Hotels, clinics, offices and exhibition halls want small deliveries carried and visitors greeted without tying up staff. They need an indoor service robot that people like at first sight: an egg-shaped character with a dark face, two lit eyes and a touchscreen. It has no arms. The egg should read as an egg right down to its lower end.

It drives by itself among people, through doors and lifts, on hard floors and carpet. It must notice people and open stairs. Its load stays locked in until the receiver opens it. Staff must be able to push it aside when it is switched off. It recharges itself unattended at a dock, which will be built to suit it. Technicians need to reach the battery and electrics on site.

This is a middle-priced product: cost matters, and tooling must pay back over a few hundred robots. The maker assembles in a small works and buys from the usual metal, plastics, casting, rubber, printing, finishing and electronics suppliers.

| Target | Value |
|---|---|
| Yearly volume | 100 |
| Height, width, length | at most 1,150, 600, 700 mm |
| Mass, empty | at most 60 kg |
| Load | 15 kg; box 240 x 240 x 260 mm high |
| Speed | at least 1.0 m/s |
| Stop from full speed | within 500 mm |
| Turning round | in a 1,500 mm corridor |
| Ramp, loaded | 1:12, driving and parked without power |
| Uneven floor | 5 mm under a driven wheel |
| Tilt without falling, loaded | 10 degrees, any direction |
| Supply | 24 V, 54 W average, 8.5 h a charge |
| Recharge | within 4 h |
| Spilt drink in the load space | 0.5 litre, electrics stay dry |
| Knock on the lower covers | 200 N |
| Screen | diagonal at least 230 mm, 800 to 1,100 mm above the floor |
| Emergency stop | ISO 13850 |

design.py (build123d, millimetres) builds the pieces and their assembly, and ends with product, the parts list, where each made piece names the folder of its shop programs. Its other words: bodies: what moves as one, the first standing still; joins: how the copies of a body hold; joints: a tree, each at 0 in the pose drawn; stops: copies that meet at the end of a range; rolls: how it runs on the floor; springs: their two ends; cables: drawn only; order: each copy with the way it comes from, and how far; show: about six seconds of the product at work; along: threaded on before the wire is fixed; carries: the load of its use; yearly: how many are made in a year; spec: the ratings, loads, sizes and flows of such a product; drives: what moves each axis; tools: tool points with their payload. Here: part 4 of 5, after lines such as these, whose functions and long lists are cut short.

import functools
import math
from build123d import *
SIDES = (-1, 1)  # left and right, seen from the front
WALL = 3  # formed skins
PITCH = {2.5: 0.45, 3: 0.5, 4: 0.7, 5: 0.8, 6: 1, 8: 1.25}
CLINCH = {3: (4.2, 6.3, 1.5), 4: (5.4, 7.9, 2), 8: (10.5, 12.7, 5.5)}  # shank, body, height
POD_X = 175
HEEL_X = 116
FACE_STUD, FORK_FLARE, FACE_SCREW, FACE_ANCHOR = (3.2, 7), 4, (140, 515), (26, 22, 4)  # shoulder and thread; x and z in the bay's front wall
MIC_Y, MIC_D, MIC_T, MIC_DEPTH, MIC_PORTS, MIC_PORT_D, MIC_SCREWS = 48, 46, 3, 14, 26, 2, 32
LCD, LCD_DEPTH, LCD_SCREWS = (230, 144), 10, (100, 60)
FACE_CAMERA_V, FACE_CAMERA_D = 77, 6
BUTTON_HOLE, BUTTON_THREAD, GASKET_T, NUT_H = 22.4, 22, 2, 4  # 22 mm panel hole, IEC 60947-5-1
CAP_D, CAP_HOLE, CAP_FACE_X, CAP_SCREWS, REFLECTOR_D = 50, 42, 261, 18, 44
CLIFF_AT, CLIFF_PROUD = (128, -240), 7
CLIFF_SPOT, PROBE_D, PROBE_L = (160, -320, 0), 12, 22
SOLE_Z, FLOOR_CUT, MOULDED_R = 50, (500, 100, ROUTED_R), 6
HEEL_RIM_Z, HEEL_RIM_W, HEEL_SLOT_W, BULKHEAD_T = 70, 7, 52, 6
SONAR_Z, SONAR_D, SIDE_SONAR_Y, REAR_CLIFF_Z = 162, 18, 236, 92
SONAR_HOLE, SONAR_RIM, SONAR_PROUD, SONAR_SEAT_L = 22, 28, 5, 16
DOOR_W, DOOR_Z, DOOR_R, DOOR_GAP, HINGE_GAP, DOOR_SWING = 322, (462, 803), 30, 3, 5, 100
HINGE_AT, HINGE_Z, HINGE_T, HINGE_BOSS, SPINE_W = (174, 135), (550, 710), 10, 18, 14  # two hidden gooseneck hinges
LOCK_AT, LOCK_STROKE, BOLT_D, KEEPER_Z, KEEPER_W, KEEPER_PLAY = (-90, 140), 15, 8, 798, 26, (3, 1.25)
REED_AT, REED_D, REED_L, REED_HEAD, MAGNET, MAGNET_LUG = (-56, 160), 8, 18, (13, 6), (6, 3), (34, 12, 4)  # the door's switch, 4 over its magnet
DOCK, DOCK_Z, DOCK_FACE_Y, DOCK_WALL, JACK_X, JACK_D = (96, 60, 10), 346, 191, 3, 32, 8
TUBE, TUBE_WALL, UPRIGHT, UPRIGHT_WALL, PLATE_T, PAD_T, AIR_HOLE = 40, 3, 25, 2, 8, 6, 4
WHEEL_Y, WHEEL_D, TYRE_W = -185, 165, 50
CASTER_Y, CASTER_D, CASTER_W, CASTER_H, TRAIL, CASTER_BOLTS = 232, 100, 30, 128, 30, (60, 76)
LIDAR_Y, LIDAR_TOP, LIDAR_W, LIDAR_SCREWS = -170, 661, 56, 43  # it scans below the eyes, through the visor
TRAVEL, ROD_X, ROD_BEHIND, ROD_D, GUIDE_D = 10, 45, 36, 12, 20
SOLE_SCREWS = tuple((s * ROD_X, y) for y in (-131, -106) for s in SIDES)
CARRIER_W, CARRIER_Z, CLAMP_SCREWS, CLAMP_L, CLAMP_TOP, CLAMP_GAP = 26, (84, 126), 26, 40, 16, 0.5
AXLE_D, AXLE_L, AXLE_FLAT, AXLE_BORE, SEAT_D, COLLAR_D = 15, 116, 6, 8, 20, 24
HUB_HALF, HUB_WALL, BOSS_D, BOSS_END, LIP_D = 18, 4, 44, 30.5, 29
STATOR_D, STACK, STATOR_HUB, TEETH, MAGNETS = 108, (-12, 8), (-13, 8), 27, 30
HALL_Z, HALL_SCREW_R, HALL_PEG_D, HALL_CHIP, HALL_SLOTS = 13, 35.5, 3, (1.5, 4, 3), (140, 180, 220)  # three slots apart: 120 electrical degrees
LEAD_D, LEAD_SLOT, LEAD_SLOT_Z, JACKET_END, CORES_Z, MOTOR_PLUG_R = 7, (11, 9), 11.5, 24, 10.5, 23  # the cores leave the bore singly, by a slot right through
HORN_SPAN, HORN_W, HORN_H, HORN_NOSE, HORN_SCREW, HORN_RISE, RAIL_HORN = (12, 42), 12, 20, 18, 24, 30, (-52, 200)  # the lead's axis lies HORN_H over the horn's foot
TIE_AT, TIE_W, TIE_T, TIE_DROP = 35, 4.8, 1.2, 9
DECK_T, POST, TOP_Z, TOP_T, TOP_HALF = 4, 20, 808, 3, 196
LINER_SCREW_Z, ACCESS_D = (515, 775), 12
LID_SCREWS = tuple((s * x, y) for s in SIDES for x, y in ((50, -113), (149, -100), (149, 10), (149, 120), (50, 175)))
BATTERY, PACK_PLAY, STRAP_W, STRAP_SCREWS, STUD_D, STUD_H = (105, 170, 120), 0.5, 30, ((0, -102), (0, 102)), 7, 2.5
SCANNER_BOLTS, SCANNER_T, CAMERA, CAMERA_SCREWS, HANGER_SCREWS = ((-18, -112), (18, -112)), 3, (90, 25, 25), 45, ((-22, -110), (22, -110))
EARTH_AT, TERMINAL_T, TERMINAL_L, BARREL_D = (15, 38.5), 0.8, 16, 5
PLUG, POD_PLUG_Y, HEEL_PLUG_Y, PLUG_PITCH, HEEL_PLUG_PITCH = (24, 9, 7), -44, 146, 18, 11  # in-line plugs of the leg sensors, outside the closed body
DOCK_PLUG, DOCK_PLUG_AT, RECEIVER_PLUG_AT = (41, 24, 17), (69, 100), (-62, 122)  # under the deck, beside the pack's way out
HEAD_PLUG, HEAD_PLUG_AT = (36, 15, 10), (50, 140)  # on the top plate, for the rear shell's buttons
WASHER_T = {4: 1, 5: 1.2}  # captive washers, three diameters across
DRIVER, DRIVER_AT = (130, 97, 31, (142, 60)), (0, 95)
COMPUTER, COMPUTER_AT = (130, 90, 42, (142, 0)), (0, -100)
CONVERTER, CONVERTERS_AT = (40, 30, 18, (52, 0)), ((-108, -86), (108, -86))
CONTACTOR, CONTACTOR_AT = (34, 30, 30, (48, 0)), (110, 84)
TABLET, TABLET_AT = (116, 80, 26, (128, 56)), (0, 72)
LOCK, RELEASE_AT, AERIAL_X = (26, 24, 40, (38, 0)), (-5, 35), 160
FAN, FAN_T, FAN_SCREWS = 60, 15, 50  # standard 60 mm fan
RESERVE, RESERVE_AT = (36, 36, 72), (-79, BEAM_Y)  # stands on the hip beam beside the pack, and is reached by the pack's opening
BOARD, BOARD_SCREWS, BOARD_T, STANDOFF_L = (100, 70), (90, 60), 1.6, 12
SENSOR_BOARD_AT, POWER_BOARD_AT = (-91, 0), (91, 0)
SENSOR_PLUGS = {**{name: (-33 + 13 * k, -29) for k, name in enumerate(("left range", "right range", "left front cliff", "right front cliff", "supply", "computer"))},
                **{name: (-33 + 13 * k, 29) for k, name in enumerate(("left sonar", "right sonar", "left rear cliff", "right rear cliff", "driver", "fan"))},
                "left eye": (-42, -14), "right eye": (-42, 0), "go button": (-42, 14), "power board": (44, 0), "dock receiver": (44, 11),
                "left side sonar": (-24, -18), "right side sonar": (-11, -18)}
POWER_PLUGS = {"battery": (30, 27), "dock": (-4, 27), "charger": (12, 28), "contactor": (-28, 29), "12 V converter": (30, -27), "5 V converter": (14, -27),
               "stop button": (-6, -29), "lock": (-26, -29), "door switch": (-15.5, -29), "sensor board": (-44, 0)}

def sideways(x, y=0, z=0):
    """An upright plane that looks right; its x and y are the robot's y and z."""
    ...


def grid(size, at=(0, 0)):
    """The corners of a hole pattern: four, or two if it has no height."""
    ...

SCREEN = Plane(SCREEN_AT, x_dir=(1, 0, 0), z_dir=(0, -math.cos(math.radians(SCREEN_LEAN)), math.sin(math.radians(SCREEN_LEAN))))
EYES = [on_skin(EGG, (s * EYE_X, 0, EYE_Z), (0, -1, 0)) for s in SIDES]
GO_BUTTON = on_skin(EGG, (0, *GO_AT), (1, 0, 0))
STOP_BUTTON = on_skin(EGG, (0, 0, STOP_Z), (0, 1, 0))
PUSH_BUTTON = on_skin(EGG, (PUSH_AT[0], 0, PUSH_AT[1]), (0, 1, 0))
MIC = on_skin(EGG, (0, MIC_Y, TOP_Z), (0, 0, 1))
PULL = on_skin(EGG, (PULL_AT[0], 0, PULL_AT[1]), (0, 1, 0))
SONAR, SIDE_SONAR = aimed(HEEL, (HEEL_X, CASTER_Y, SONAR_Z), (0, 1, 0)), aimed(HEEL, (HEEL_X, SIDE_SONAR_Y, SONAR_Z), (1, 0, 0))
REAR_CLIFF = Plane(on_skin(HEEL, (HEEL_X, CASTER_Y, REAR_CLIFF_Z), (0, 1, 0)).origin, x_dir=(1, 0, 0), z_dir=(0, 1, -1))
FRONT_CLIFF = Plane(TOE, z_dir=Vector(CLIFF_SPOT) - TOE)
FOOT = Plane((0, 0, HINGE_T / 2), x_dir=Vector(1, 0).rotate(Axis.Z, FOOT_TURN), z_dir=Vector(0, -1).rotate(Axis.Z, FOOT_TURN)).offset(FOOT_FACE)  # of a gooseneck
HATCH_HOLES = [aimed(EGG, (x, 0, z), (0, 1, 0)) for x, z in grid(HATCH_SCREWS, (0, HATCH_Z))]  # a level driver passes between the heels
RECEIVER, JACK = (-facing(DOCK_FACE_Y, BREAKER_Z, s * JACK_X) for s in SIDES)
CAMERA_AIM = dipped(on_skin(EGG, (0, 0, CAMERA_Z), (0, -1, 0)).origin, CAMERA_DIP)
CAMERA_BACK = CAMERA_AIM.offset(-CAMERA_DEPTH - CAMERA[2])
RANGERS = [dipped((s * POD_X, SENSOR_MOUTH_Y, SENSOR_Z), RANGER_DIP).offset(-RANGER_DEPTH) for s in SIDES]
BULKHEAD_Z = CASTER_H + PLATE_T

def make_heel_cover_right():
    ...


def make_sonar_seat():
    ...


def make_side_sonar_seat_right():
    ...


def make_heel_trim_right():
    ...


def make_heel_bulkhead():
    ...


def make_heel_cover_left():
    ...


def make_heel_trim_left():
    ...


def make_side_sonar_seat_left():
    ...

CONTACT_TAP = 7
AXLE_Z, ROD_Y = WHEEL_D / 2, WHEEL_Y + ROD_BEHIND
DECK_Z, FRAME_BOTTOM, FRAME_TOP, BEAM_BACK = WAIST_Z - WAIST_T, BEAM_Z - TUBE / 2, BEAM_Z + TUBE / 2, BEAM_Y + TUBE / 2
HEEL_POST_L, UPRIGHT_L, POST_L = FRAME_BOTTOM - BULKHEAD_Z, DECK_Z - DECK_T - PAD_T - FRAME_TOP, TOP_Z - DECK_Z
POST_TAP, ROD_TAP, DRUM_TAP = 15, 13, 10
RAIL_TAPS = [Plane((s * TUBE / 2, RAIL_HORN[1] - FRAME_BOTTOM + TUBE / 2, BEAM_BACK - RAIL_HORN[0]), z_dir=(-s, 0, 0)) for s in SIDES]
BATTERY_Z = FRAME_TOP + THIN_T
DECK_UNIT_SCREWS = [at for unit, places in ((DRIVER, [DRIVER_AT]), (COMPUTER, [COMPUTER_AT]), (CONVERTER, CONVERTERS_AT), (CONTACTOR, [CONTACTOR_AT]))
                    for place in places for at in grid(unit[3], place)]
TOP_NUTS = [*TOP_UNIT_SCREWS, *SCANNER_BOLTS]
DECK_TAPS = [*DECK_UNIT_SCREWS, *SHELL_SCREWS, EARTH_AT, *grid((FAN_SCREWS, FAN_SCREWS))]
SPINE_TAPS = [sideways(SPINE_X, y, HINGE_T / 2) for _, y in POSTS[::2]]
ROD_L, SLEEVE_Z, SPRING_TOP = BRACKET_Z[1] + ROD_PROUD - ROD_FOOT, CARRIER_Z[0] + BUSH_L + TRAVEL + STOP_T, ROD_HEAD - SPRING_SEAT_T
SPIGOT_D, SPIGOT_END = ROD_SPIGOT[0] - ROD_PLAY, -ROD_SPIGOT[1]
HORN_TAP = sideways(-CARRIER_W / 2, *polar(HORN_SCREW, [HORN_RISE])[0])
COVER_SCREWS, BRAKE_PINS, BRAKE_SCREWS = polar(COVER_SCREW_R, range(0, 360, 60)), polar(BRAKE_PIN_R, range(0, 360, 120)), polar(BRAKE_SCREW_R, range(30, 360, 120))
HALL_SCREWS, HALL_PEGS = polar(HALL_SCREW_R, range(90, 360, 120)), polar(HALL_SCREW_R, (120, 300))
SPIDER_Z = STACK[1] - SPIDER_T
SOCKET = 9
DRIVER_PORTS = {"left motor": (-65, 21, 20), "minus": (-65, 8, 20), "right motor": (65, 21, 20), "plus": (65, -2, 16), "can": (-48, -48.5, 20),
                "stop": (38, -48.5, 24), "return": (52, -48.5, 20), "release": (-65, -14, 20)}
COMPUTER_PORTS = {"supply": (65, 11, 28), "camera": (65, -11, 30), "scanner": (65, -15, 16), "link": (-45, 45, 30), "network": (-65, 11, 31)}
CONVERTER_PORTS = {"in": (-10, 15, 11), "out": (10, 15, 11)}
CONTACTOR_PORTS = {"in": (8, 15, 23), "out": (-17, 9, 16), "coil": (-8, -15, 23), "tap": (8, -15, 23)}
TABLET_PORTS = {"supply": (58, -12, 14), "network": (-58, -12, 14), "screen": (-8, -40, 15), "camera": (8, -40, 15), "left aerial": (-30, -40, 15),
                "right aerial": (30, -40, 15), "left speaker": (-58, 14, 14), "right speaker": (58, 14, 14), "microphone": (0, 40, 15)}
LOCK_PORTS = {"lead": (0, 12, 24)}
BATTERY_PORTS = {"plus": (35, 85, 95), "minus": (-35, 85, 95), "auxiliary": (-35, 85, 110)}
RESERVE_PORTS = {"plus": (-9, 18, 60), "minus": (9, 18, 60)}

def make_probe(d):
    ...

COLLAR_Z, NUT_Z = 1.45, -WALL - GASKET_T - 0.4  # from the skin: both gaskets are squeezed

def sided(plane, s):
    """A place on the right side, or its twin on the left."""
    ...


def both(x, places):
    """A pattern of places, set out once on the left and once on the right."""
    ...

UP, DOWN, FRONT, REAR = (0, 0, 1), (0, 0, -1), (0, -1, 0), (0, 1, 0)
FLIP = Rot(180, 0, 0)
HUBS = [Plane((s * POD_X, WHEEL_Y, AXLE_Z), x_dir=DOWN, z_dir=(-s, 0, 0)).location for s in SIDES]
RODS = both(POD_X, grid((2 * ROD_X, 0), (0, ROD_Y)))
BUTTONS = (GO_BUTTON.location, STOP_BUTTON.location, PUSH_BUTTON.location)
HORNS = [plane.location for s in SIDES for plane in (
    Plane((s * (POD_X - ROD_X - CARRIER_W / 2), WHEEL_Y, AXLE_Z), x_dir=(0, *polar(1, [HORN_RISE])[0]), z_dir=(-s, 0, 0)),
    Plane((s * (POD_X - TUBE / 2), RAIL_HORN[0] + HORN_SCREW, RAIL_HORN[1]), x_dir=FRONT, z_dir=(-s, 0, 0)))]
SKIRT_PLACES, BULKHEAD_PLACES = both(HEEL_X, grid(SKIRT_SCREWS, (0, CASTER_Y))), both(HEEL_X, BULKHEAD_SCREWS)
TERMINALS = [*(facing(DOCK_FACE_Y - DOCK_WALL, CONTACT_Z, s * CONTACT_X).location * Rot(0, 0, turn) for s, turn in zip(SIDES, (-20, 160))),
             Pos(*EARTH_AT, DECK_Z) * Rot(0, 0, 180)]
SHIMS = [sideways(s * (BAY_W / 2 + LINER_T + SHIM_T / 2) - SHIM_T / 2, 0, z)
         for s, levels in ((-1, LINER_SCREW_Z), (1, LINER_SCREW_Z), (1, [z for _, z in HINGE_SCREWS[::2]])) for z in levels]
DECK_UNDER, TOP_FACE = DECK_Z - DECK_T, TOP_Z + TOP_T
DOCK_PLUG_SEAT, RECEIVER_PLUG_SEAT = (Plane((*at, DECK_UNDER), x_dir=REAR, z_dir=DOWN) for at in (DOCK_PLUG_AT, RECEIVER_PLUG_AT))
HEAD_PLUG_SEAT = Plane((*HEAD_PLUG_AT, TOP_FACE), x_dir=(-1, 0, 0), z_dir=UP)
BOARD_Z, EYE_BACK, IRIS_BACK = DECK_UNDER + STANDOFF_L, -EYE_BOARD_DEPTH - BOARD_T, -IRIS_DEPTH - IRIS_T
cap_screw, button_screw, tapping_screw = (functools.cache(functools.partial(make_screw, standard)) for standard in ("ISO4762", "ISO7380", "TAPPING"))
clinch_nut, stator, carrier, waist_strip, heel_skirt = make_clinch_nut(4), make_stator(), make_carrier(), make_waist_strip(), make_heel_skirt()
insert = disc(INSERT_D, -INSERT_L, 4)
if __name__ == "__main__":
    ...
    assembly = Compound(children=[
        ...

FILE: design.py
        *[Pos(x, y, SOLE_Z) * FLIP * button_screw(4, 25) for x, y in both(POD_X, SOLE_SCREWS)],  # Sole screw
        *[sided(place, s) * make_probe(PROBE_D) for place in (FRONT_CLIFF.offset(CLIFF_PROUD), REAR_CLIFF) for s in SIDES],  # Cliff sensor

        Pos() * make_heel_cover_left(),  # Heel cover left-1
        Pos() * make_heel_cover_right(),  # Heel cover right-1
        Pos() * make_heel_trim_left(),  # Heel trim left-1
        Pos() * make_heel_trim_right(),  # Heel trim right-1
        *[sided(face.offset(SONAR_PROUD), s) * make_probe(SONAR_D) for face in (SONAR, SIDE_SONAR) for s in SIDES],  # Sonar
        *[Pos((s - 1) * HEEL_X, 0) * make_sonar_seat() for s in SIDES],  # Sonar seat
        Pos() * make_side_sonar_seat_left(),  # Side sonar seat left-1
        Pos() * make_side_sonar_seat_right(),  # Side sonar seat right-1
        *[Pos(s * HEEL_X, 0, BULKHEAD_Z) * make_heel_bulkhead() for s in SIDES],  # Heel bulkhead
        *[Pos(x, y, BULKHEAD_Z + BULKHEAD_T) * insert for x, y in sorted(SKIRT_PLACES + BULKHEAD_PLACES)],  # Heel insert
        *[Pos(x, y, CASTER_H) * FLIP * button_screw(4, 12) for x, y in BULKHEAD_PLACES],  # Bulkhead screw
        *[Pos((s - 1) * HEEL_X, 0) * heel_skirt for s in SIDES],  # Heel skirt
        *[Pos(x, y, BULKHEAD_Z - WALL) * FLIP * button_screw(4, 8) for x, y in SKIRT_PLACES],  # Skirt screw
    ])


# ---------------------------------------------------------------- the product

HANDS = tuple(enumerate(zip(("left", "right"), SIDES), 1))
WHITE, BLACK, FRAME_BLACK = "#f2f2ee paint", "black plastic", "black paint"


def handed(*names):
    return [f"{name} {hand}" for name in names for _, (hand, _) in HANDS]


def made(material, finish, *names, **words):
    return {name: {"folder": name.lower().replace(" ", "_"), "material": material, "finish": finish, **words} for name in names}


def bought(sold_as, *names, **words):
    return {name: {"bought": sold_as, **words} for name in names}


def threads(d, places, start, end, male=False, pitch=None):
    return [{"male": male, "d": d, "pitch": pitch or PITCH[d], "from": [x, y, start], "to": [x, y, end]} for x, y in places]


def taps(d, mouths, depth):
    return [{"male": False, "d": d, "pitch": PITCH[d], "from": list(mouth.origin), "to": list(mouth.offset(depth).origin)} for mouth in mouths]


def copies(name, count, lot=1):
    """The names of count copies: the first lot, or a later one."""
    return [f"{name}-{count * (lot - 1) + k}" for k in range(1, count + 1)]


def joined(how, base, *others):
    return [[other, base, how] for other in others]


def locked(screw, tapped, count, each=1):
    return [[name, f"{tapped}-{k}", "glue"] for k in range(1, count + 1) for name in copies(screw, each, k)]  # medium threadlocker, which a key undoes


def put(way, travel, *names, **words):
    return {"put": list(names), "from": [round(v, 4) for v in way], "travel": travel, **words}


def group(name, first, *steps):
    return {"group": name, "steps": [{"put": [first]}, *steps]}


CENTRE = [(0, 0)]
VISOR_GRADE = "infrared-transmitting black, 89 percent at 905 nm, optical sheet"
MOTOR = "frameless outer-rotor BLDC motor 122 x 22, 24 V 200 W, 4.5 N m at 6 A, 10 N m at 14 A"
BRAKE = "thin spring-applied brake 71 x 19, 3.2 N m, 24 V, released by 10 W and held off by 2.5 W"
CASTER = "swivel castor 100 x 30 with double ball race, polyurethane, 80 kg"
BEARING = "deep-groove ball bearing 6202-2RS C3, 15 x 35 x 11"
SOLENOID = "solenoid bolt 24 V 0.4 A, stroke 15, spring-thrown, with position switch and manual release"
PIVOT = "friction torque hinge insert 0.25 N m, knurled housing 10 and shaft 6"
GO, STOP = "lit mushroom push button 22 mm, green, 5 V lamp", "emergency stop button 22 mm, latching, 2 NC, 24 V 3 A"
RELEASE = "momentary push button 22 mm, black, 1 NO, 24 V 3 A"
BUTTON_STEM = threads(BUTTON_THREAD, CENTRE, COLLAR_Z, -17, male=True, pitch=1)
PIECES = {
    **made("ABS", WHITE, "Belly shell", "Service hatch", "Front shell", "Side band", "Rear shell", "Cargo door"),
    **made("ABS", "#3a3d40 paint", "Visor border"),
    **made("PC", "#07080a plastic", "Visor", grade=VISOR_GRADE),
    **made("PA6", WHITE, *handed("Upper pod", "Lower pod", "Heel cover"), "Heel skirt"),
    **made("ABS", BLACK, "Waist strip", "Face strip", "Heel bulkhead", "Door pan", "Sole shim"),
    **made("PA12", BLACK, *handed("Hip trim", "Heel trim", "Seam strip", "Sensor housing", "Hip cover", "Hip cap", "Sole block", "Cheek tab", "Temple tab"),
           *handed("Pod cleat", "Flank strip", "Face anchor", "Side sonar seat"), "Pod brace", "Sonar seat", "Lead horn",
           "Chin tab", "Crown tab", "Camera bezel", "Dock block", "Dock frame", "Shell anchor", "Microphone seat",
           "Keeper", "Door stop", "Door strike", "Lower hinge pad", "Upper hinge pad", "Stop sleeve"),
    **made("PA12", WHITE, *handed("Eye cup")),
    **made("PA12", "#07080a plastic", "Screen surround"),
    **made("acrylic", "#12a5c8 plastic", "Iris"),
    **made("resin", "#0a2a66 plastic", "Pupil"),
    **made("acrylic", "white plastic", "Diffuser", "Light pipe"),
    **made("acrylic", "clear", "Camera window"),
    **made("mild steel S235", FRAME_BLACK, "Hip beam", "Heel rail", "Cross tube", "Heel post", "Upright", "Leg plate", "Battery tray", "Leg bracket"),
    **made("mild steel S235", FRAME_BLACK, "Leg rail", threads=taps(4, RAIL_TAPS, TUBE_WALL)),
    **made("mild steel S235", FRAME_BLACK, "Upright pad", threads=threads(6, CENTRE, PAD_T, 0)),
    **made("mild steel S235", FRAME_BLACK, "Beam end", threads=threads(4, grid((CAP_SCREWS, 0)), PAD_T, 0)),
    **made("mild steel S235", FRAME_BLACK, "Caster plate", threads=threads(8, grid(CASTER_BOLTS, (0, CASTER_Y)), 0, PLATE_T)),
    **made("mild steel S235", "zinc steel", "Deck", threads=threads(4, DECK_TAPS, DECK_T, 0) + threads(3, HANGER_SCREWS, 0, DECK_T)),
    **made("mild steel S235", "zinc steel", "Clamp cap", threads=threads(6, [(0, s * CLAMP_SCREWS / 2) for s in SIDES], PLATE_T, 0)),
    **made("mild steel S235", "zinc steel", "Battery strap", "Scanner bracket", "Camera hanger", "Screen stay", "Top plate"),
    **made("stainless steel 304", "stainless steel", "Liner", "Bay floor", "Bay sill", "Bay lid", "Liner shim"),
    **made("hardened shaft steel", "steel", "Guide rod", threads=threads(5, CENTRE, SPIGOT_END, SPIGOT_END + ROD_TAP)),
    **made("steel C45", "blackened steel", "Axle"),
    **made("spring steel", "zinc steel", "Spring"),
    **made("aluminium 6061-T6", "aluminium", "Hub cover", "Gooseneck"),
    **made("aluminium 6061-T6", "aluminium", "Carrier", threads=taps(4, [HORN_TAP], CARRIER_W)),
    **made("aluminium 6061-T6", "aluminium", "Hinge arm", threads=taps(4, SPINE_TAPS, SPINE_W)),
    **made("aluminium 6061-T6", "aluminium", "Drum", threads=threads(4, COVER_SCREWS, -HUB_HALF, DRUM_TAP - HUB_HALF)),
    **made("aluminium 6061-T6", "aluminium", "Post", threads=threads(5, CENTRE, 0, POST_TAP) + threads(5, CENTRE, POST_L, POST_L - POST_TAP)
           + taps(4, [sideways(-POST / 2, 0, z - DECK_Z) for z in LINER_SCREW_Z], POST)),
    **made("brass C360", "nickel", "Dock contact", threads=threads(4, CENTRE, -DOCK_WALL, CONTACT_TAP - DOCK_WALL)),
    **made("rubber NBR", "black rubber", "Stop washer", "Button gasket"),
    **made("foam", "black foam", "Battery pad", "Lid seal", "Camera mask", "Sill seal", "Sill dam", "Scanner baffle"),
    **made("FR4", "green plastic", "Power board", "Sensor board"),
    **made("FR4", "white plastic", "Eye board"),

    **bought(MOTOR, "Stator", finish="copper", material="steel", grams=880, threads=threads(3, HALL_SCREWS, HALL_Z, STACK[1])),
    **bought(MOTOR, "Rotor", finish="steel", material="steel", grams=370),
    **bought(BRAKE, "Brake body", finish="zinc steel", material="steel", grams=340, threads=threads(3, BRAKE_SCREWS, SPIDER_Z, SPIDER_Z - 6)),
    **bought(BRAKE, "Brake disc", finish="steel", material="steel", grams=70),
    **bought("Hall sensor and encoder head module 5 V, 4096 counts", "Hall board", finish="green plastic", grams=20),
    **bought("magnetic encoder ring 62 x 48 x 1.5", "Encoder ring", finish="dark grey plastic", grams=7),
    **bought("solid rubber tyre 165 x 50, stretch fit for a 138 rim", "Tyre", finish="black rubber", material="rubber", grams=290),
    **bought("parallel key DIN 6885 A 6 x 6 x 14", "Key", finish="steel", material="steel", grams=4),
    **bought("linear ball bearing LM12LUU, 12 x 21 x 57, sealed", "Bush", finish="steel", material="steel", grams=80),
    **bought(CASTER, "Caster top", finish="zinc steel", material="steel", grams=300),
    **bought(CASTER, "Caster fork", finish="zinc steel", material="steel", grams=300),
    **bought(CASTER, "Caster wheel", finish="dark grey plastic", grams=200),
    **bought("lithium battery pack 24 V 20 Ah, 30 A, with protection board, thermistor and an auxiliary outlet with a 2 A fuse and a diode", "Battery", finish="#2456a8 plastic", grams=4000),
    **bought("primary lithium battery 24 V, 1 Ah at 0.8 A, 8 cells CR123A, with a 2 A fuse and a diode, on self-adhesive hook tape", "Reserve battery", finish=BLACK, grams=150),
    **bought("rocker circuit breaker 30 A 32 V DC, snap-in", "Breaker", finish=BLACK, grams=25),
    **bought("DC contactor 24 V coil 0.1 A, 40 A", "Contactor", finish=BLACK, grams=70),
    **bought("two-channel servo driver 24 V, 2 x 15 A, CAN, with quick stop on its stop input and on loss of supply, brake resistor, "
             "two holding brake outputs and a 24 V brake release input", "Motor driver", finish="black paint", material="aluminium", grams=430),
    **bought("fanless control computer 12 V 15 W", "Control computer", finish="dark grey paint", material="aluminium", grams=650),
    **bought("screen computer 12 V 10 W with WLAN, LTE and amplifier", "Screen computer", finish="aluminium", material="aluminium", grams=280),
    **bought("DC converter 24 V to 12 V 5 A", "Converter 12 V", finish="aluminium", grams=60),
    **bought("DC converter 24 V to 5 V 3 A", "Converter 5 V", finish="aluminium", grams=60),
    **bought("fan 60 x 15, 5 V 1 W", "Fan", finish=BLACK, grams=35),
    **bought("time-of-flight laser scanner 905 nm, 360 degrees, 0.2 to 12 m, nearer echoes blanked, USB 5 V 1.2 W", "Laser scanner", finish=BLACK, grams=110,
             threads=threads(2.5, grid((LIDAR_SCREWS, LIDAR_SCREWS)), 0, -6)),
    **bought("depth camera 90 x 25 x 25, USB 5 V 2 W", "Depth camera", finish="dark grey paint", grams=72, threads=threads(3, grid((CAMERA_SCREWS, 0)), 0, 6)),
    **bought("10.1 inch touchscreen with cover glass, 12 V 4 W", "Touchscreen", finish="#101218 plastic", grams=480,
             threads=threads(3, grid(LCD_SCREWS), -LCD_DEPTH, 5.5 - LCD_DEPTH)),
    **bought("camera module 6 mm, USB 5 V 0.5 W", "Face camera", finish="dark grey plastic", grams=2),
    **bought("infrared range sensor 0.1 to 1.5 m, 25 ms, 5 V 0.2 W, analogue output", "Range sensor", finish="dark grey plastic", grams=6),
    **bought("infrared cliff sensor 12 mm, 5 V 0.1 W, open collector", "Cliff sensor", finish=BLACK, grams=5),
    **bought("infrared homing receiver 12 mm, 38 kHz, 5 V, open collector", "Dock receiver", finish=BLACK, grams=5),
    **bought("keyed and latched in-line plug and socket, 3 poles, in a self-adhesive clip", "Sensor plug", finish=BLACK, material="nylon", grams=2),
    **bought("keyed and latched in-line plug and socket, 6 poles, 45 A, in a self-adhesive clip", "Dock plug", finish=BLACK, material="nylon", grams=30),
    **bought("keyed and latched in-line plug and socket, 6 poles, 5 A, in a self-adhesive clip", "Head plug", finish=BLACK, material="nylon", grams=6),
    **bought("ultrasonic sensor 18 mm, 0.03 to 2 m, beam 90 degrees wide and 30 high, 5 V 0.1 W", "Sonar", finish=BLACK, grams=9),
    **bought("reed switch M8 x 1, normally open, makes at 6 mm and breaks at 9 mm", "Door switch", finish=BLACK, grams=5,
             threads=threads(REED_D, CENTRE, 0, REED_L, male=True, pitch=1)),
    **bought("nested wave spring washer 15.3 x 20, 4 turns of 0.2, free height 2, 100 N at 1.2", "Wave washer", finish="blackened steel", material="spring steel", grams=0.8,
             flexible=True),
    **bought("soft polyurethane potting resin", "Lead potting", finish="black rubber", grams=0.4),
    **bought("cable tie 4.8 x 100", "Cable tie", finish=BLACK, material="nylon", grams=0.5),
    **bought("four-microphone array, USB 5 V 0.5 W", "Microphone", finish="green plastic", grams=10),
    **bought("boxed speaker 4 ohm 3 W", "Speaker", finish=BLACK, grams=65),
    **bought("WLAN and LTE aerial with adhesive foot", "Aerial", finish=BLACK, grams=20),
    **bought(SOLENOID, "Lock body", finish="zinc steel", material="steel", grams=130),
    **bought(SOLENOID, "Lock bolt", finish="stainless steel", material="steel", grams=15),
    **bought(GO, "Go button", finish="chrome", grams=40, threads=BUTTON_STEM),
    **bought(GO, "Go lamp", finish="#19e07a plastic", grams=5),
    **bought(GO, "Go cap", finish="chrome", grams=6),
    **bought(STOP, "Stop button", finish="yellow plastic", grams=35, threads=BUTTON_STEM),
    **bought(STOP, "Stop knob", finish="#c81e1e plastic", grams=12),
    **bought(RELEASE, "Release button", finish="chrome", grams=35, threads=BUTTON_STEM),
    **bought(RELEASE, "Release cap", finish=BLACK, grams=3),
    **bought("panel nut M22 x 1", "Button nut", finish="zinc steel", grams=8, threads=threads(BUTTON_THREAD, CENTRE, NUT_H, 0, pitch=1)),
    **bought("self-adhesive red reflector 44", "Reflector", finish="#b3141e plastic", grams=5),
    **bought("round flush pull 36", "Door pull", finish=BLACK, material="ABS", grams=7),
    **bought("rubber grommet for a 25 hole in 4 mm", "Grommet", finish="black rubber", material="rubber", grams=2),
    **bought("rubber grommet for a 25 hole in 3 mm", "Top grommet", finish="black rubber", material="rubber", grams=2),
    **bought("self-adhesive wire saddle 16 x 20", "Wire saddle", finish="white plastic", material="nylon", grams=2),
    **bought("crimp ring terminal M4 for 2.5 mm2", "Ring terminal", finish="tin", material="copper", grams=1),
    **bought("shoulder screw M4, shoulder 7 x 2.5", "Strap stud", finish="stainless steel", material="steel", grams=4, threads=threads(4, CENTRE, 0, -5, male=True)),
    **bought("shoulder screw M4, shoulder 7 x 3.2", "Face stud", finish="stainless steel", material="steel", grams=4, threads=threads(4, CENTRE, 0, -FACE_STUD[1], male=True)),
    **bought("button head screw M4 x 12 with captive washer 12", "Cleat screw", finish="blackened steel", material="steel", grams=2,
             threads=threads(4, CENTRE, 0, WASHER_T[4] - 12, male=True)),
    **bought("button head screw M5 x 12 with captive washer 15", "Lower rod screw", finish="blackened steel", material="steel", grams=4,
             threads=threads(5, CENTRE, 0, WASHER_T[5] - 12, male=True)),
    **bought("knurled thumb screw DIN 464 M4 x 8", "Strap screw", finish="stainless steel", material="steel", grams=8, threads=threads(4, CENTRE, 0, -8, male=True)),
    **bought(PIVOT, "Pivot housing", "Pivot shaft", finish="steel", material="steel", grams=4),
    **bought("self-clinching nut M8", "Leg nut", finish="zinc steel", material="steel", grams=4, threads=threads(8, CENTRE, CLINCH[8][2], -0.9)),
    **bought("blind self-clinching nut M4, hardened stainless, for stainless sheet", "Floor nut", finish="stainless steel", material="hardened stainless steel", grams=1,
             threads=threads(4, CENTRE, -0.9, 5.5)),

    **bought("self-clinching nut M4, hardened stainless, for stainless sheet", "Liner nut", finish="stainless steel", material="hardened stainless steel", grams=0.7,
             threads=threads(4, CENTRE, CLINCH[4][2], -0.9)),
    **bought(BEARING, "Bearing inner ring", finish="steel", material="steel", grams=15),
    **bought(BEARING, "Bearing outer ring", finish="steel", material="steel", grams=30),
    **bought("CLINCH M4", "Tray nut", "Sole nut", "Top nut", "Stay nut"),
    **bought("STANDOFF M3x12", "Standoff"),
    **bought("INSERT M4x8", "Anchor insert"),
    **bought("INSERT M4x6", "Heel insert", "Dock insert", "Brace insert", "Cleat insert", "Face insert"),
    **bought("INSERT M5x10", "Door insert"),
    **bought("MAGNET 6x3", "Door magnet"),
    **bought("JACK 5.5x2.1", "Charger socket"),
    **bought("ISO4035 M8x1", "Socket nut", "Switch nut"),
    **bought("ISO2338 4x8", "Brake pin"),
    **bought("ISO2338 6x20", "Stop pin"),
    **bought("FOOT 10x3", "Buffer"),
    **bought("ISO4762 M2.5x6", "Scanner screw"),
    **bought("ISO4762 M4x12", "Cover screw"),
    **bought("ISO4762 M6x30", "Clamp screw"),  # tightened evenly to 4 N m and no more: the cap bridges the axle's flat
    **bought("ISO4762 M8x12", "Caster bolt"),
    **bought("ISO4762 M8x20", "Leg bolt"),
    **bought("ISO7380 M3x5", "Hanger screw"),
    **bought("ISO7380 M3x6", "Board screw", "Camera screw", "Screen screw", "Hall screw"),
    **bought("ISO7380 M3x8", "Brake screw"),
    **bought("ISO7380 M4x6", "Unit screw", "Terminal screw"),
    **bought("ISO7380 M4x8", "Skirt screw", "Top screw", "Stop screw", "Stay screw", "Face screw"),
    **bought("ISO7380 M4x10", "Liner screw", "Anchor screw", "Hip screw", "Shell screw", "Lid screw", "Brace screw", "Scanner bolt"),
    **bought("ISO7380 M4x12", "Bulkhead screw", "Horn screw"),
    **bought("ISO7380 M4x14", "Dock screw"),
    **bought("ISO7380 M4x20", "Fan screw"),
    **bought("ISO7380 M4x25", "Sole screw"),
    **bought("ISO7380 M4x30", "Hinge screw"),
    **bought("ISO7380 M5x16", "Lower post screw", "Upper post screw"),
    **bought("ISO7380 M5x20", "Door screw"),
    **bought("ISO7380 M6x12", "Deck screw"),
    **bought("TAPPING 2.9x9.5", "Eye screw", "Microphone screw"),
    **bought("TAPPING 2.9x13", "Sensor screw"),
}

DOOR_BLOCKS = ["Keeper-1", "Door strike-1", "Lower hinge pad-1", "Upper hinge pad-1"]
DOOR_LEAF = ["Cargo door-1", "Door pull-1", "Door pan-1", *DOOR_BLOCKS, *copies("Door insert", 4), "Door magnet-1"]
BODIES = {"chassis": ["Hip beam-1"], "door": [*DOOR_LEAF, *copies("Door screw", 4), *copies("Gooseneck", 2), *copies("Pivot shaft", 2)], "bolt": ["Lock bolt-1"]}
JOINS = [
    *joined("weld", "Hip beam-1", *copies("Heel rail", 2), *copies("Leg rail", 2), *copies("Beam end", 2), *copies("Upright", 2), "Battery tray-1"),
    *joined("weld", "Cross tube-1", *copies("Heel rail", 2), "Battery tray-1"),
    *[[pad, upright, "weld"] for pad, upright in zip(copies("Upright pad", 4), copies("Upright", 4))],
    *joined("weld", "Bay floor-1", "Liner-1", "Bay sill-1"),  # one tight seam all round, and up both ends of the sill
    *joined("press", "Battery tray-1", *copies("Tray nut", 2)),
    *joined("glue", "Hip beam-1", "Reserve battery-1"),
    *joined("press", "Deck-1", *copies("Standoff", 8)),
    *joined("snap", "Deck-1", *copies("Grommet", 5)),
    *joined("press", "Top plate-1", *copies("Top nut", len(TOP_NUTS))),
    *joined("glue", "Top plate-1", *copies("Aerial", 2), "Head plug-1"),
    *joined("glue", "Deck-1", "Dock plug-1", "Sensor plug-11"),
    *joined("press", "Screen stay-1", *copies("Stay nut", 2)),
    *joined("glue", "Liner-1", "Scanner baffle-1"),
    *joined("glue", "Bay sill-1", "Sill seal-1", *copies("Sill dam", 2)),
    *joined("glue", "Sill seal-1", "Bay floor-1", *copies("Sill dam", 2)),
    *joined("glue", "Keeper-1", "Door magnet-1"),
    *joined("snap", "Top plate-1", *copies("Top grommet", 2)),
    *joined("press", "Liner-1", *copies("Liner nut", 2)),
    *joined("press", "Bay floor-1", *copies("Floor nut", len(LID_SCREWS))),
    *joined("press", "Shell anchor-1", *copies("Anchor insert", 2)),
    *joined("press", "Dock frame-1", *copies("Dock insert", 4)),
    *joined("press", "Lower hinge pad-1", *copies("Door insert", 2)),
    *joined("press", "Upper hinge pad-1", *copies("Door insert", 2, 2)),
    *joined("snap", "Dock block-1", "Breaker-1"),
    *joined("glue", "Dock block-1", "Dock receiver-1"),
    *joined("glue", "Bay lid-1", "Lid seal-1"),
    *joined("glue", "Depth camera-1", "Camera mask-1"),
    *joined("glue", "Battery strap-1", "Battery pad-1"),
    *joined("glue", "Belly shell-1", "Waist strip-1", "Camera bezel-1"),
    *joined("glue", "Camera bezel-1", "Camera window-1"),
    *joined("glue", "Service hatch-1", "Waist strip-2", "Dock frame-1"),
    *joined("glue", "Front shell-1", "Face strip-1", "Face anchor left-1", "Face anchor right-1"),
    *joined("glue", "Chin tab-1", "Front shell-1", "Visor border-1", "Visor-1"),
    *joined("glue", "Crown tab-1", "Visor-1", "Side band-1"),
    *joined("glue", "Screen surround-1", "Visor-1", "Touchscreen-1"),
    *joined("glue", "Touchscreen-1", "Face camera-1"),
    *joined("glue", "Rear shell-1", "Waist strip-3", "Shell anchor-1", "Microphone seat-1"),
    *joined("glue", *DOOR_LEAF[:3], *DOOR_BLOCKS),
    *joined("glue", "Door stop-1", "Buffer-1"),
    *locked("Leg bolt", "Leg nut", 8), *locked("Face stud", "Deck", 1, 3), *locked("Lower rod screw", "Guide rod", 4), *locked("Clamp screw", "Clamp cap", 4, 2),
    *locked("Cover screw", "Drum", 2, 6), *locked("Caster bolt", "Caster plate", 2, 4), *locked("Deck screw", "Upright pad", 4),
    *locked("Lower post screw", "Post", 4), *locked("Upper post screw", "Post", 4), *locked("Hinge screw", "Hinge arm", 2, 2), *locked("Door screw", "Door insert", 4),
    *locked("Brake screw", "Brake body", 2, 3), *locked("Hall screw", "Stator", 2, 3),
]
JOINTS = [
    {"name": "lock", "type": "slide", "on": "chassis", "moves": "bolt", "at": [*LOCK_AT, TOP_FACE], "axis": UP, "range": [0, LOCK_STROKE]},
    {"name": "door", "type": "hinge", "on": "chassis", "moves": "door", "at": [*HINGE_AT, HINGE_Z[0]], "axis": DOWN, "range": [0, DOOR_SWING],
     "after": {"lock": LOCK_STROKE}, "holds_by": ["Pivot housing-1", "Pivot shaft-1"]},
]
STOPS = [{"joint": "door", "at": 0, "between": ["Door strike-1", "Buffer-1"]},
         {"joint": "door", "at": DOOR_SWING, "between": ["Gooseneck-1", "Stop pin-1"]},
         *({"joint": "lock", "at": end, "between": ["Lock bolt-1", "Lock body-1"]} for end in (0, LOCK_STROKE))]
DRIVES = [{"joint": "lock", "by": ["Lock body-1", "Lock bolt-1"], "rated": 5, "peak": 8, "speed": 100}]
SPRINGS, LEG_ORDER, EYE_ORDER, POD_ORDER = [], [], [], []

for k, (hand, s) in HANDS:
    pair, outboard, inboard, gaze = (2 * k - 1, 2 * k), (s, 0, 0), (-s, 0, 0), EYES[k - 1].z_dir
    BODIES |= {
        f"{hand} axle": [*(f"{name}-{k}" for name in ("Axle", "Key", "Stator", "Hall board", "Brake body", "Wave washer", "Lead potting")),
                         *(f"{name}-{pair[0]}" for name in ("Lead horn", "Horn screw", "Cable tie")), *copies("Bearing inner ring", 2, k), *copies("Carrier", 2, k),
                         *copies("Clamp cap", 2, k), *copies("Clamp screw", 4, k), *copies("Bush", 2, k), *copies("Hall screw", 3, k), *copies("Brake screw", 3, k)],
        f"{hand} hub": [*(f"{name}-{k}" for name in ("Drum", "Rotor", "Hub cover", "Encoder ring", "Tyre", "Brake disc")), *copies("Bearing outer ring", 2, k),
                        *copies("Cover screw", 6, k), *copies("Brake pin", 3, k)],
        f"{hand} fork": [f"Caster fork-{k}"],
        f"{hand} roller": [f"Caster wheel-{k}"],
    }
    JOINTS += [
        {"name": f"{hand} springing", "type": "slide", "on": "chassis", "moves": f"{hand} axle", "at": [*RODS[2 * k - 1], sum(CARRIER_Z) / 2], "axis": UP,
         "range": [-TRAVEL, TRAVEL]},
        {"name": f"{hand} wheel", "type": "hinge", "on": f"{hand} axle", "moves": f"{hand} hub", "at": [s * POD_X, WHEEL_Y, AXLE_Z], "axis": [1, 0, 0]},
        {"name": f"{hand} swivel", "type": "hinge", "on": "chassis", "moves": f"{hand} fork", "at": [s * HEEL_X, CASTER_Y, CASTER_H - 12], "axis": UP},
        {"name": f"{hand} caster", "type": "hinge", "on": f"{hand} fork", "moves": f"{hand} roller", "at": [s * HEEL_X, CASTER_Y + TRAIL, CASTER_D / 2], "axis": [1, 0, 0]},
    ]
    STOPS += [{"joint": f"{hand} springing", "at": way * TRAVEL, "between": [f"Bush-{2 * k}", washer]} for way, washer in zip(SIDES, copies("Stop washer", 2, 2 * k))]
    DRIVES += [{"joint": f"{hand} wheel", "by": [f"Stator-{k}", f"Rotor-{k}"], "rated": 4.5, "peak": 10, "speed": 830, "brake": True}]  # 1.2 m/s
    SPRINGS += [{"copy": f"Spring-{n}", "from": [f"{hand} axle", [*RODS[n - 1], CARRIER_Z[1]]], "to": ["chassis", [*RODS[n - 1], SPRING_TOP]]} for n in pair]
    JOINS += [
        *joined("weld", f"Heel rail-{k}", f"Heel post-{k}", f"Upright-{k + 2}"),
        *joined("weld", f"Heel post-{k}", f"Caster plate-{k}"),
        *joined("weld", f"Leg rail-{k}", f"Leg plate-{k}"),
        *joined("press", f"Leg bracket-{k}", *copies("Leg nut", 4, k), *copies("Sole nut", 4, k)),
        *(join for n in pair for join in joined("glue", f"Carrier-{n}", f"Bush-{n}") + joined("glue", f"Stop sleeve-{n}", f"Stop washer-{2 * n}")
          + joined("glue", f"Leg bracket-{k}", f"Stop washer-{2 * n - 1}") + joined("tie", f"Lead horn-{n}", f"Cable tie-{n}")),
        *joined("press", f"Axle-{k}", f"Stator-{k}"),
        *joined("glue", f"Axle-{k}", f"Bearing inner ring-{pair[1]}", f"Lead potting-{k}"),  # retaining compound fixes the cover's bearing; the drum's floats
        *joined("press", f"Drum-{k}", f"Bearing outer ring-{pair[0]}", f"Tyre-{k}", *copies("Brake pin", 3, k)),
        *joined("glue", f"Drum-{k}", f"Rotor-{k}"),
        *joined("press", f"Hub cover-{k}", f"Bearing outer ring-{pair[1]}"),
        *joined("glue", f"Hub cover-{k}", f"Encoder ring-{k}"),
        *joined("press", f"Hinge arm-{k}", f"Pivot housing-{k}", f"Stop pin-{k}"),
        *joined("press", f"Gooseneck-{k}", f"Pivot shaft-{k}"),
        *joined("glue", f"Post-{k + 2}", *copies("Wire saddle", 2, k)),
        *joined("glue", f"Leg rail-{k}", *copies("Sensor plug", 5, k)[:2]),
        *joined("glue", f"Heel rail-{k}", *copies("Sensor plug", 5, k)[2:]),
        *joined("glue", f"Flank strip {hand}-1", "Front shell-1", "Visor border-1", "Side band-1"),
        *joined("glue", f"Cheek tab {hand}-1", "Front shell-1", "Visor border-1", "Visor-1"),
        *joined("glue", f"Temple tab {hand}-1", "Side band-1", "Visor border-1", "Visor-1"),
        *joined("glue", f"Eye cup {hand}-1", "Visor-1", f"Iris-{k}"),
        *joined("glue", f"Iris-{k}", f"Pupil-{k}", f"Diffuser-{k}", f"Light pipe-{k}"),
        *joined("glue", "Belly shell-1", f"Hip cover {hand}-1"),
        *joined("glue", f"Upper pod {hand}-1", f"Hip trim {hand}-1", f"Hip cap {hand}-1", f"Sensor housing {hand}-1", f"Pod cleat left-{k}", f"Pod cleat right-{k}"),
        *joined("press", f"Pod brace-{k}", *copies("Brace insert", 2, k), *copies("Cleat insert", 2, k)),
        *joined("press", f"Face anchor {hand}-1", f"Face insert-{k}"),
        *joined("glue", f"Sole block {hand}-1", *copies("Sole shim", 2, k)),
        *joined("glue", f"Hip cap {hand}-1", f"Reflector-{k}"),
        *joined("glue", f"Lower pod {hand}-1", f"Seam strip {hand}-1", f"Sole block {hand}-1", f"Cliff sensor-{k}"),
        *joined("glue", f"Heel cover {hand}-1", f"Heel trim {hand}-1", f"Heel bulkhead-{k}", f"Sonar seat-{k}", f"Side sonar seat {hand}-1"),
        *joined("glue", f"Sonar seat-{k}", f"Sonar-{k}"),
        *joined("glue", f"Side sonar seat {hand}-1", f"Sonar-{k + 2}"),
        *joined("press", f"Heel bulkhead-{k}", *copies("Heel insert", 6, k)),
        *joined("glue", f"Heel skirt-{k}", f"Cliff sensor-{k + 2}"),
    ]
    LEG_ORDER += [
        group(f"{hand} drum", f"Drum-{k}", put(inboard, 60, f"Bearing inner ring-{pair[0]}", f"Bearing outer ring-{pair[0]}"), put(outboard, 20, *copies("Brake pin", 3, k)),
              put(inboard, 50, f"Rotor-{k}")),
        group(f"{hand} stator", f"Stator-{k}", put(outboard, 40, f"Brake body-{k}", f"Brake disc-{k}"), put(inboard, 30, *copies("Brake screw", 3, k))),
        group(f"{hand} cover", f"Hub cover-{k}", put(outboard, 30, f"Bearing inner ring-{pair[1]}", f"Bearing outer ring-{pair[1]}"), put(outboard, 20, f"Encoder ring-{k}")),
        group(f"{hand} motor", f"Axle-{k}", put(DOWN, 20, f"Key-{k}"), put(inboard, 90, f"@{hand} stator"), put(inboard, 60, f"Hall board-{k}"),
              put(inboard, 60, *copies("Hall screw", 3, k)), {"put": [f"Lead potting-{k}"], "in_place": "poured"}, put(outboard, 60, f"Wave washer-{k}"),
              put(outboard, 90, f"@{hand} drum"), put(inboard, 90, f"Tyre-{k}"), put(inboard, 60, f"@{hand} cover"), put(inboard, 60, *copies("Cover screw", 6, k))),
        *(group(f"sleeve {n}", f"Stop sleeve-{n}", put(DOWN, 10, f"Stop washer-{2 * n}")) for n in pair),
        *(group(f"carrier {n}", f"Carrier-{n}", put(UP, 60, f"Bush-{n}"), put(UP, 40, f"Spring-{n}"), put(UP, 40, f"@sleeve {n}")) for n in pair),
        group(f"{hand} leg", f"Leg bracket-{k}", put(FRONT, 100, *copies("Leg nut", 4, k)),
              {"put": [*copies("Sole nut", 4, k), *(f"Stop washer-{2 * n - 1}" for n in pair)], "path": [[0, 0, 10], [0, -80, 0]]},
              *(put(FRONT, 100, f"@carrier {n}") for n in pair), put(UP, 130, *copies("Guide rod", 2, k)), put(DOWN, 30, *copies("Lower rod screw", 2, k)),
              put(DOWN, 130, f"@{hand} motor"), put(DOWN, 90, *copies("Clamp cap", 2, k)), put(UP, 120, *copies("Clamp screw", 4, k)),  # the rods have spaced the carriers
              put(inboard, 30, f"Lead horn-{pair[0]}"), put(inboard, 40, f"Horn screw-{pair[0]}"), {"put": [f"Cable tie-{pair[0]}"], "in_place": "tied"}),
        put(FRONT, 100, f"@{hand} leg"), {"put": copies("Leg bolt", 4, k), "path": [[0, 40, 0], [0, 0, -160]]},
        put(DOWN, 140, f"Caster top-{k}", f"Caster fork-{k}", f"Caster wheel-{k}"), {"put": copies("Caster bolt", 4, k), "path": [[0, 0, -25], [0, 160, 0]]},
        put(inboard, 60, f"Lead horn-{pair[1]}"), put(inboard, 60, f"Horn screw-{pair[1]}"), {"put": [f"Cable tie-{pair[1]}"], "in_place": "tied"},
        put(outboard, 60, *copies("Sensor plug", 5, k)[:2]), put(UP, 160, *copies("Sensor plug", 5, k)[2:]),
    ]
    EYE_ORDER += [
        group(f"{hand} eye", f"Eye cup {hand}-1", put(-gaze, 30, f"Iris-{k}"), put(-gaze, 30, f"Diffuser-{k}"), put(gaze, 30, f"Light pipe-{k}"), put(gaze, 30, f"Pupil-{k}"),
              put(-gaze, 20, f"Eye board-{k}"), put(-gaze, 20, *copies("Eye screw", 3, k))),
        group(f"{hand} anchor", f"Face anchor {hand}-1", put(REAR, 20, f"Face insert-{k}")),
    ]
    POD_ORDER += [  # each sensor's tail is plugged in while its cover is held by; the skirt's is first threaded up through the heel
        group(f"{hand} brace", f"Pod brace-{k}", put(DOWN, 20, *copies("Brace insert", 2, k)), put(FRONT, 50, *copies("Cleat insert", 2, k)),
              put(FRONT, 50, f"Pod cleat left-{k}", f"Pod cleat right-{k}"), put(FRONT, 50, *copies("Cleat screw", 2, k))),
        group(f"{hand} upper pod", f"Upper pod {hand}-1", put(inboard, 200, f"Hip trim {hand}-1"), put(outboard, 70, f"Hip cap {hand}-1"),
              put(FRONT, 80, f"Sensor housing {hand}-1"), put(DOWN, 120, f"@{hand} brace")),
        put(outboard, 200, f"@{hand} upper pod"), put(DOWN, 200, *copies("Brace screw", 2, k)), put(outboard, 80, *copies("Hip screw", 2, k)),
        put(outboard, 30, f"Reflector-{k}"),
        group(f"{hand} seam", f"Seam strip {hand}-1", put(-RANGERS[0].z_dir, 80, f"Range sensor-{k}"), put(-RANGERS[0].z_dir, 80, *copies("Sensor screw", 2, k))),
        group(f"{hand} lower pod", f"Lower pod {hand}-1", put(UP, 220, f"Sole block {hand}-1"), put(sided(FRONT_CLIFF, s).z_axis.direction, 60, f"Cliff sensor-{k}"),
              put(UP, 220, *copies("Sole shim", 2, k)), put(UP, 120, f"@{hand} seam")),
        {"put": [f"@{hand} lower pod"], "path": [[0, 0, -60], [0, -62, -20], [0, 0, -180]]}, put(DOWN, 80, *copies("Sole screw", 4, k)),
        group(f"{hand} heel", f"Heel bulkhead-{k}", put(UP, 20, *copies("Heel insert", 6, k)), put(UP, 30, f"Heel cover {hand}-1"), put(FRONT, 150, f"Heel trim {hand}-1"),
              put(REAR, 40, f"Sonar seat-{k}"), put(REAR, 40, f"Sonar-{k}"), put(outboard, 40, f"Side sonar seat {hand}-1"), put(outboard, 40, f"Sonar-{k + 2}")),
        group(f"{hand} skirt", f"Heel skirt-{k}", put(REAR_CLIFF.z_dir, 70, f"Cliff sensor-{k + 2}")),
        put(REAR, 260, f"@{hand} heel"), put(DOWN, 150, *copies("Bulkhead screw", 2, k)),
        put(DOWN, 150, f"@{hand} skirt"), put(DOWN, 150, *copies("Skirt screw", 4, k)),
    ]


def inside(way, name, leave, reach=40):
    """A piece that comes in by the open side of a shell and is set against it from within."""
    return {"put": name if isinstance(name, list) else [name], "path": [[round(-reach * v, 2) for v in way], [300 * v for v in leave]]}


ORDER = [
    {"put": ["Hip beam-1"]}, put(REAR, 30, *copies("Heel rail", 2)), put(UP, 60, "Cross tube-1"), put(DOWN, 30, *copies("Leg rail", 2), *copies("Heel post", 2)),
    put(DOWN, 30, *copies("Caster plate", 2)), put(FRONT, 30, *copies("Leg plate", 2)), *(put((s, 0, 0), 40, f"Beam end-{k}") for k, (_, s) in HANDS),
    group("tray", "Battery tray-1", put(DOWN, 10, *copies("Tray nut", 2))), put(UP, 30, "@tray"), put(UP, 40, *copies("Upright", 4)), put(UP, 20, *copies("Upright pad", 4)),
    *LEG_ORDER,
    put(UP, 160, "Strap stud-1", "Reserve battery-1"),
    group("camera", "Camera hanger-1", put(CAMERA_AIM.z_dir, 40, "Depth camera-1"), put(CAMERA_AIM.z_dir, 20, "Camera mask-1"),
          put(-CAMERA_AIM.z_dir, 60, *copies("Camera screw", 2))),
    group("deck", "Deck-1", put(DOWN, 20, *copies("Standoff", 8)), put(UP, 20, *copies("Grommet", 5)), put(UP, 20, *copies("Post", 4)),
          put(DOWN, 30, *copies("Lower post screw", 4)), put(DOWN, 20, "@camera"), put(DOWN, 80, *copies("Hanger screw", 2)), put(UP, 330, *copies("Wire saddle", 4)),
          put(UP, 430, "Ring terminal-3"), put(UP, 430, "Terminal screw-3"), put(DOWN, 80, "Dock plug-1", "Sensor plug-11")),
    put(UP, 100, "@deck"), put(UP, 430, *copies("Deck screw", 4)),
    put(UP, 430, "Motor driver-1", "Control computer-1", "Converter 5 V-1", "Converter 12 V-1", "Contactor-1", "Fan-1", "Sensor board-1", "Power board-1"),
    put(UP, 430, *copies("Unit screw", len(DECK_UNIT_SCREWS)), *copies("Fan screw", 4), *copies("Board screw", 8)),
    group("top", "Top plate-1", put(DOWN, 10, *copies("Top nut", len(TOP_NUTS))), put(UP, 20, "Screen computer-1", *copies("Speaker", 2), *copies("Aerial", 2)),
          put(UP, 120, *copies("Top screw", 8), *copies("Top grommet", 2), "Head plug-1")),
    put(UP, 30, "@top"), put(UP, 130, *copies("Upper post screw", 4)),
    group("scanner", "Scanner bracket-1", put(DOWN, 20, "Laser scanner-1"), put(UP, 170, *copies("Scanner screw", 4))),
    put(FRONT, 120, "@scanner"), put(UP, 130, *copies("Scanner bolt", 2)),
    group("bezel", "Camera bezel-1", put(-CAMERA_AIM.z_dir, 30, "Camera window-1")),
    group("belly", "Belly shell-1", put(UP, 20, "Waist strip-1"), put(FRONT, 60, "@bezel"),
          *(put((s, 0, -1), 150, f"Hip cover {hand}-1") for _, (hand, s) in HANDS)),
    put(FRONT, 300, "@belly"), {"put": copies("Face stud", 3), "path": [[0, 0, 40], [0, -100, 0]]},
    group("dock frame", "Dock frame-1", *(put(hole.z_dir, 30, f"Dock insert-{k}") for k, hole in enumerate(HATCH_HOLES, 1))),
    group("hatch", "Service hatch-1", put(UP, 20, "Waist strip-2"), put(FRONT, 220, "@dock frame")), put(REAR, 330, "@hatch"),
    *EYE_ORDER, group("stay", "Screen stay-1", put(UP, 160, *copies("Stay nut", 2))),
    group("face", "Visor-1", *(put(eye.z_dir, 90, f"@{hand} eye") for eye, (_, (hand, _)) in zip(EYES, HANDS)),
          *(put(SCREEN.z_dir, 100, name) for name in ("Screen surround-1", "Touchscreen-1", "Face camera-1")),
          put(GO_BUTTON.z_dir, 60, "Button gasket-1"), put(GO_BUTTON.z_dir, 90, "Go button-1", "Go lamp-1", "Go cap-1"),
          inside(GO_BUTTON.z_dir, "Button gasket-2", REAR), inside(GO_BUTTON.z_dir, "Button nut-1", REAR),
          put(REAR, 200, "@stay"), inside(SCREEN.z_dir, copies("Screen screw", 4), REAR),
          put((0, 1, -1), 300, "Visor border-1"), put(DOWN, 250, "Front shell-1"), put(REAR, 80, "Side band-1"), put(DOWN, 20, "Face strip-1"),
          inside(FRONT, "Chin tab-1", REAR), inside(UP, "Crown tab-1", REAR), *(put(REAR, 250, f"@{hand} anchor") for _, (hand, _) in HANDS),
          *(inside((s, 0, 0), [f"Cheek tab {hand}-1", f"Temple tab {hand}-1", f"Flank strip {hand}-1"], REAR) for _, (hand, s) in HANDS)),
    group("floor", "Bay floor-1", put(DOWN, 10, *copies("Floor nut", len(LID_SCREWS)))),
    group("bay", "Liner-1", put((-1, 0, 0), 10, *copies("Liner nut", 2)), put(DOWN, 20, "@floor"), put(REAR, 80, "Bay sill-1", "Door stop-1"),
          put(REAR, 80, "Buffer-1"), inside((-1, 0, 0), copies("Stop screw", 2), REAR), put(FRONT, 20, "Scanner baffle-1"),
          put(REAR, 80, "Sill seal-1"), put(REAR, 80, *copies("Sill dam", 2))),
    put(REAR, 450, "@bay"), put(REAR, 300, *copies("Liner shim", len(SHIMS))),
    *(inside((s, 0, 0), copies("Liner screw", 4, k), REAR) for k, (_, s) in HANDS),
    *(group(f"hinge {k}", f"Hinge arm-{k}", put(UP, 30, f"Stop pin-{k}"), put(UP, 30, f"Pivot housing-{k}", f"Pivot shaft-{k}"), put(UP, 30, f"Gooseneck-{k}")) for k in (1, 2)),
    put(REAR, 300, "@hinge 1"), put(REAR, 300, "@hinge 2"), {"put": copies("Hinge screw", 4), "path": [[-110, 0, 0], [0, 300, 0]]},
    put(UP, 220, "Lock body-1", "Lock bolt-1"), put(UP, 220, *copies("Top screw", 2, 5)), inside(UP, "Door switch-1", REAR), put(UP, 120, "Switch nut-1"),
    group("back", "Rear shell-1", put(DOWN, 20, "Waist strip-3"), put(STOP_BUTTON.z_dir, 60, "Button gasket-3"), put(STOP_BUTTON.z_dir, 100, "Stop button-1", "Stop knob-1"),
          inside(STOP_BUTTON.z_dir, "Button gasket-4", FRONT), inside(STOP_BUTTON.z_dir, "Button nut-2", FRONT),
          put(PUSH_BUTTON.z_dir, 60, "Button gasket-5"), put(PUSH_BUTTON.z_dir, 100, "Release button-1", "Release cap-1"),
          inside(PUSH_BUTTON.z_dir, "Button gasket-6", FRONT), inside(PUSH_BUTTON.z_dir, "Button nut-3", FRONT),
          *(inside(MIC.z_dir, name, FRONT) for name in ("Microphone seat-1", "Microphone-1", copies("Microphone screw", 2))),
          put(FRONT, 250, "Shell anchor-1"), inside(UP, copies("Anchor insert", 2), FRONT)),
    put(REAR, 330, "@back"), {"put": copies("Shell screw", 3), "path": [[0, 0, 120], [0, 200, 0]]}, inside(UP, copies("Anchor screw", 2), REAR),
    {"put": ["@face"], "path": [[0, -32, 0], [0, 0, 8], [0, -300, 0]]},  # as in service: four screws, all reached by the doorway, hold the face
    put(REAR, 400, *copies("Face screw", 2)), inside(UP, copies("Stay screw", 2), REAR),
    group("lid", "Bay lid-1", put(DOWN, 10, "Lid seal-1")),
    *({"put": names, "path": [[0, 0, 70], [0, 350, 0]]} for names in (["@lid"], copies("Lid screw", len(LID_SCREWS)))),
    *(group(f"hinge pad {k}", pad, put(-FOOT.z_dir, 30, *copies("Door insert", 2, k))) for k, pad in enumerate(DOOR_BLOCKS[2:], 1)),
    group("door", "Cargo door-1", put(PULL.z_dir, 60, "Door pull-1"), put(FRONT, 120, "Door pan-1", *DOOR_BLOCKS[:2]), put(UP, 20, "Door magnet-1"),
          *(put(FRONT, 120, f"@hinge pad {k}") for k in (1, 2))),
    put(REAR, 220, "@door", aside={"Lock bolt-1": [0, 0, LOCK_STROKE]}),
    {**inside(FOOT.z_dir, copies("Door screw", 4), REAR, 70), "aside": dict.fromkeys(DOOR_LEAF, [DOOR_W, DOOR_W, 0])},  # from the bay's side, with the door swung open
    *POD_ORDER,
    group("strap", "Battery strap-1", put(DOWN, 140, "Battery pad-1")), group("pack", "Battery-1", put(UP, 140, "@strap")),
    put(REAR, 480, "@pack"), inside(DOWN, "Strap screw-1", REAR),  # the pack goes in last, between the heels, as it does in service
    group("dock", "Dock block-1", put(REAR, 40, "Breaker-1", "Dock receiver-1", "Charger socket-1", *copies("Dock contact", 2)),
          put(FRONT, 100, "Socket nut-1", *copies("Ring terminal", 2)), put(FRONT, 100, *copies("Terminal screw", 2))),
    {"put": ["@dock"], "path": [[0, 12, 0], [0, 50, 45], [0, 220, 0]]},
    put(REAR, 260, *copies("Dock screw", 4)),
]


def lead(d, finish, start, out, corners, back, end, body="chassis", end_body="chassis"):
    """A cable that leaves one socket straight for out, rounds its corners, and enters the other straight for back."""
    points = [start.position, start.position + start.direction * out, *map(Vector, corners), end.position + end.direction * back, end.position]
    way = [(start.position, start.direction)]
    for before, corner, after in zip(points, points[1:], points[2:]):
        a, b = (corner - before).normalized(), (after - corner).normalized()
        half, radius = math.radians(a.get_angle(b)) / 2, BEND * d
        if half > 0.02:
            way += [(corner - a * radius * math.tan(half), a), (corner + (b - a).normalized() * radius * (1 / math.cos(half) - 1), (a + b).normalized()),
                    (corner + b * radius * math.tan(half), b)]
    way.append((end.position, -end.direction))
    return {"d": d, "finish": finish, "through": [[body if k < 4 else end_body, *([round(v, 3) for v in vector] for vector in pair)] for k, pair in enumerate(way)]}


def twin(d, *route):
    """A red and a black wire side by side, d across the two."""
    wires, side = [{"d": d / 2, "finish": finish, "through": []} for finish in (RED, DARK)], Vector(3, 2, 1)
    for body, at, way in lead(d, RED, *route)["through"]:
        side = (side - Vector(way) * side.dot(Vector(way))).normalized()
        for s, wire in zip(SIDES, wires):
            wire["through"].append([body, [round(v, 3) for v in Vector(at) + side * s * d / 4], way])
    return wires


def whole(*runs):
    """One cable of runs that follow each other."""
    return {**runs[0], "through": runs[0]["through"] + [point for run in runs[1:] for point in run["through"][1:]]}


def core(k, d, finish, at, reach):
    """A core of a motor's lead: along the axle's bore from the jacket's end, and out through the slot to x = reach."""
    hub, body, way = Plane(HUBS[k - 1]), f"{HANDS[k - 1][1][0]} axle", math.copysign(1, reach)
    start, end = Axis(hub.from_local_coords((*at, JACKET_END)), -hub.z_dir), Axis(hub.from_local_coords((reach, at[1], CORES_Z)), hub.x_dir * -way)
    return lead(d, finish, start, JACKET_END - CORES_Z, [], 1, end, body, body)


def socket(at, z, size, port):
    """The mouth of a socket on the side of a unit."""
    way = Vector(*(int(2 * v / width) for v, width in zip(port[:2], size)))
    return Axis(Vector(*at, z) + Vector(port) + way * SOCKET / 2, way)


def sockets(at, z, size, ports):
    return {name: socket(at, z, size, port) for name, port in ports.items()}


def plugs(at, places):
    return {name: Axis((at[0] + u, at[1] + v, BOARD_Z + BOARD_T), UP) for name, (u, v) in places.items()}


def behind(place, depth, u=0, v=0):
    return (place * Pos(u, v, -depth) * FLIP).z_axis


def barrel(terminal):
    return (terminal * Pos(TERMINAL_L, 0, BARREL_D / 2)).x_axis


def poles(seat, size, way=1, across=0, up=0):
    """A pole's two mouths in an in-line plug: that of the cover's tail, then that of the loom."""
    middle = seat.from_local_coords((0, across, size[2] / 2 + up))
    return [Axis(middle + seat.x_dir * s * size[0] / 2, seat.x_dir * s) for s in (way, -way)]


BEND = 3.4  # radius, in diameters
OUT_OF_AXLE = AXLE_L / 2 - JACKET_END + HORN_H
RED, DARK, GREY = "red rubber", "black rubber", "grey rubber"
POWER, SENSE = plugs(POWER_BOARD_AT, POWER_PLUGS), plugs(SENSOR_BOARD_AT, SENSOR_PLUGS)
DRIVE, BRAIN = sockets(DRIVER_AT, DECK_Z, DRIVER, DRIVER_PORTS), sockets(COMPUTER_AT, DECK_Z, COMPUTER, COMPUTER_PORTS)
FIVE, TWELVE = (sockets(at, DECK_Z, CONVERTER, CONVERTER_PORTS) for at in CONVERTERS_AT)
SWITCH, PACK = sockets(CONTACTOR_AT, DECK_Z, CONTACTOR, CONTACTOR_PORTS), sockets((0, 0), BATTERY_Z, BATTERY, BATTERY_PORTS)
HEAD = sockets(TABLET_AT, TOP_FACE, TABLET, TABLET_PORTS)
SPARE = sockets(RESERVE_AT, FRAME_TOP, RESERVE, RESERVE_PORTS)
END = {"lock": socket(LOCK_AT, TOP_FACE, LOCK, LOCK_PORTS["lead"]), "go button": behind(BUTTONS[0], 34), "earth": barrel(TERMINALS[2]),
       "stop button": behind(BUTTONS[1], 34, 0, 4), "second stop contact": behind(BUTTONS[1], 34, 0, -4),
       "screen": behind(SCREEN.location, LCD_DEPTH, -75), "face camera": behind(SCREEN.location, 12, 0, FACE_CAMERA_V),
       "microphone": behind(MIC.location, MIC_DEPTH + MIC_T + 2.5), "fan": Axis((-12, FAN / 2, DECK_Z + 9), REAR),
       "depth camera": (CAMERA_BACK.location * Pos(CAMERA[0] / 2, 0, 8)).x_axis, "scanner": Axis((LIDAR_W / 2, LIDAR_Y + 12, LIDAR_TOP - 6), (1, 0, 0)),
       "dock receiver": behind(RECEIVER.location, PROBE_L), "charger": behind(JACK.location, 13), "release button": behind(BUTTONS[2], 34),
       "door switch": Axis((*REED_AT, TOP_Z + REED_L), UP)}
TAIL, LOOM, CORES = {}, {}, []  # the two ends of each in-line plug; the cores of the motor leads within the hubs
TAIL["dock receiver"], LOOM["dock receiver"] = poles(RECEIVER_PLUG_SEAT, PLUG)
for name, pole in (("breaker", (-8, 4)), ("charger", (-8, -4)), ("right contact", (0, -4)), ("left contact", (8, -4))):
    TAIL[name], LOOM[name] = poles(DOCK_PLUG_SEAT, DOCK_PLUG, 1, *pole)
for name, pole in (("stop button", (5, 0)), ("second stop contact", (0, 0)), ("release button", (-5, 0)), ("release feed", (-5, 2)), ("release", (-5, -2))):
    TAIL[name], LOOM[name] = poles(HEAD_PLUG_SEAT, HEAD_PLUG, 1, *pole)
TIES = [(horn * Pos(TIE_AT, 0, HORN_H)).x_axis for horn in HORNS]
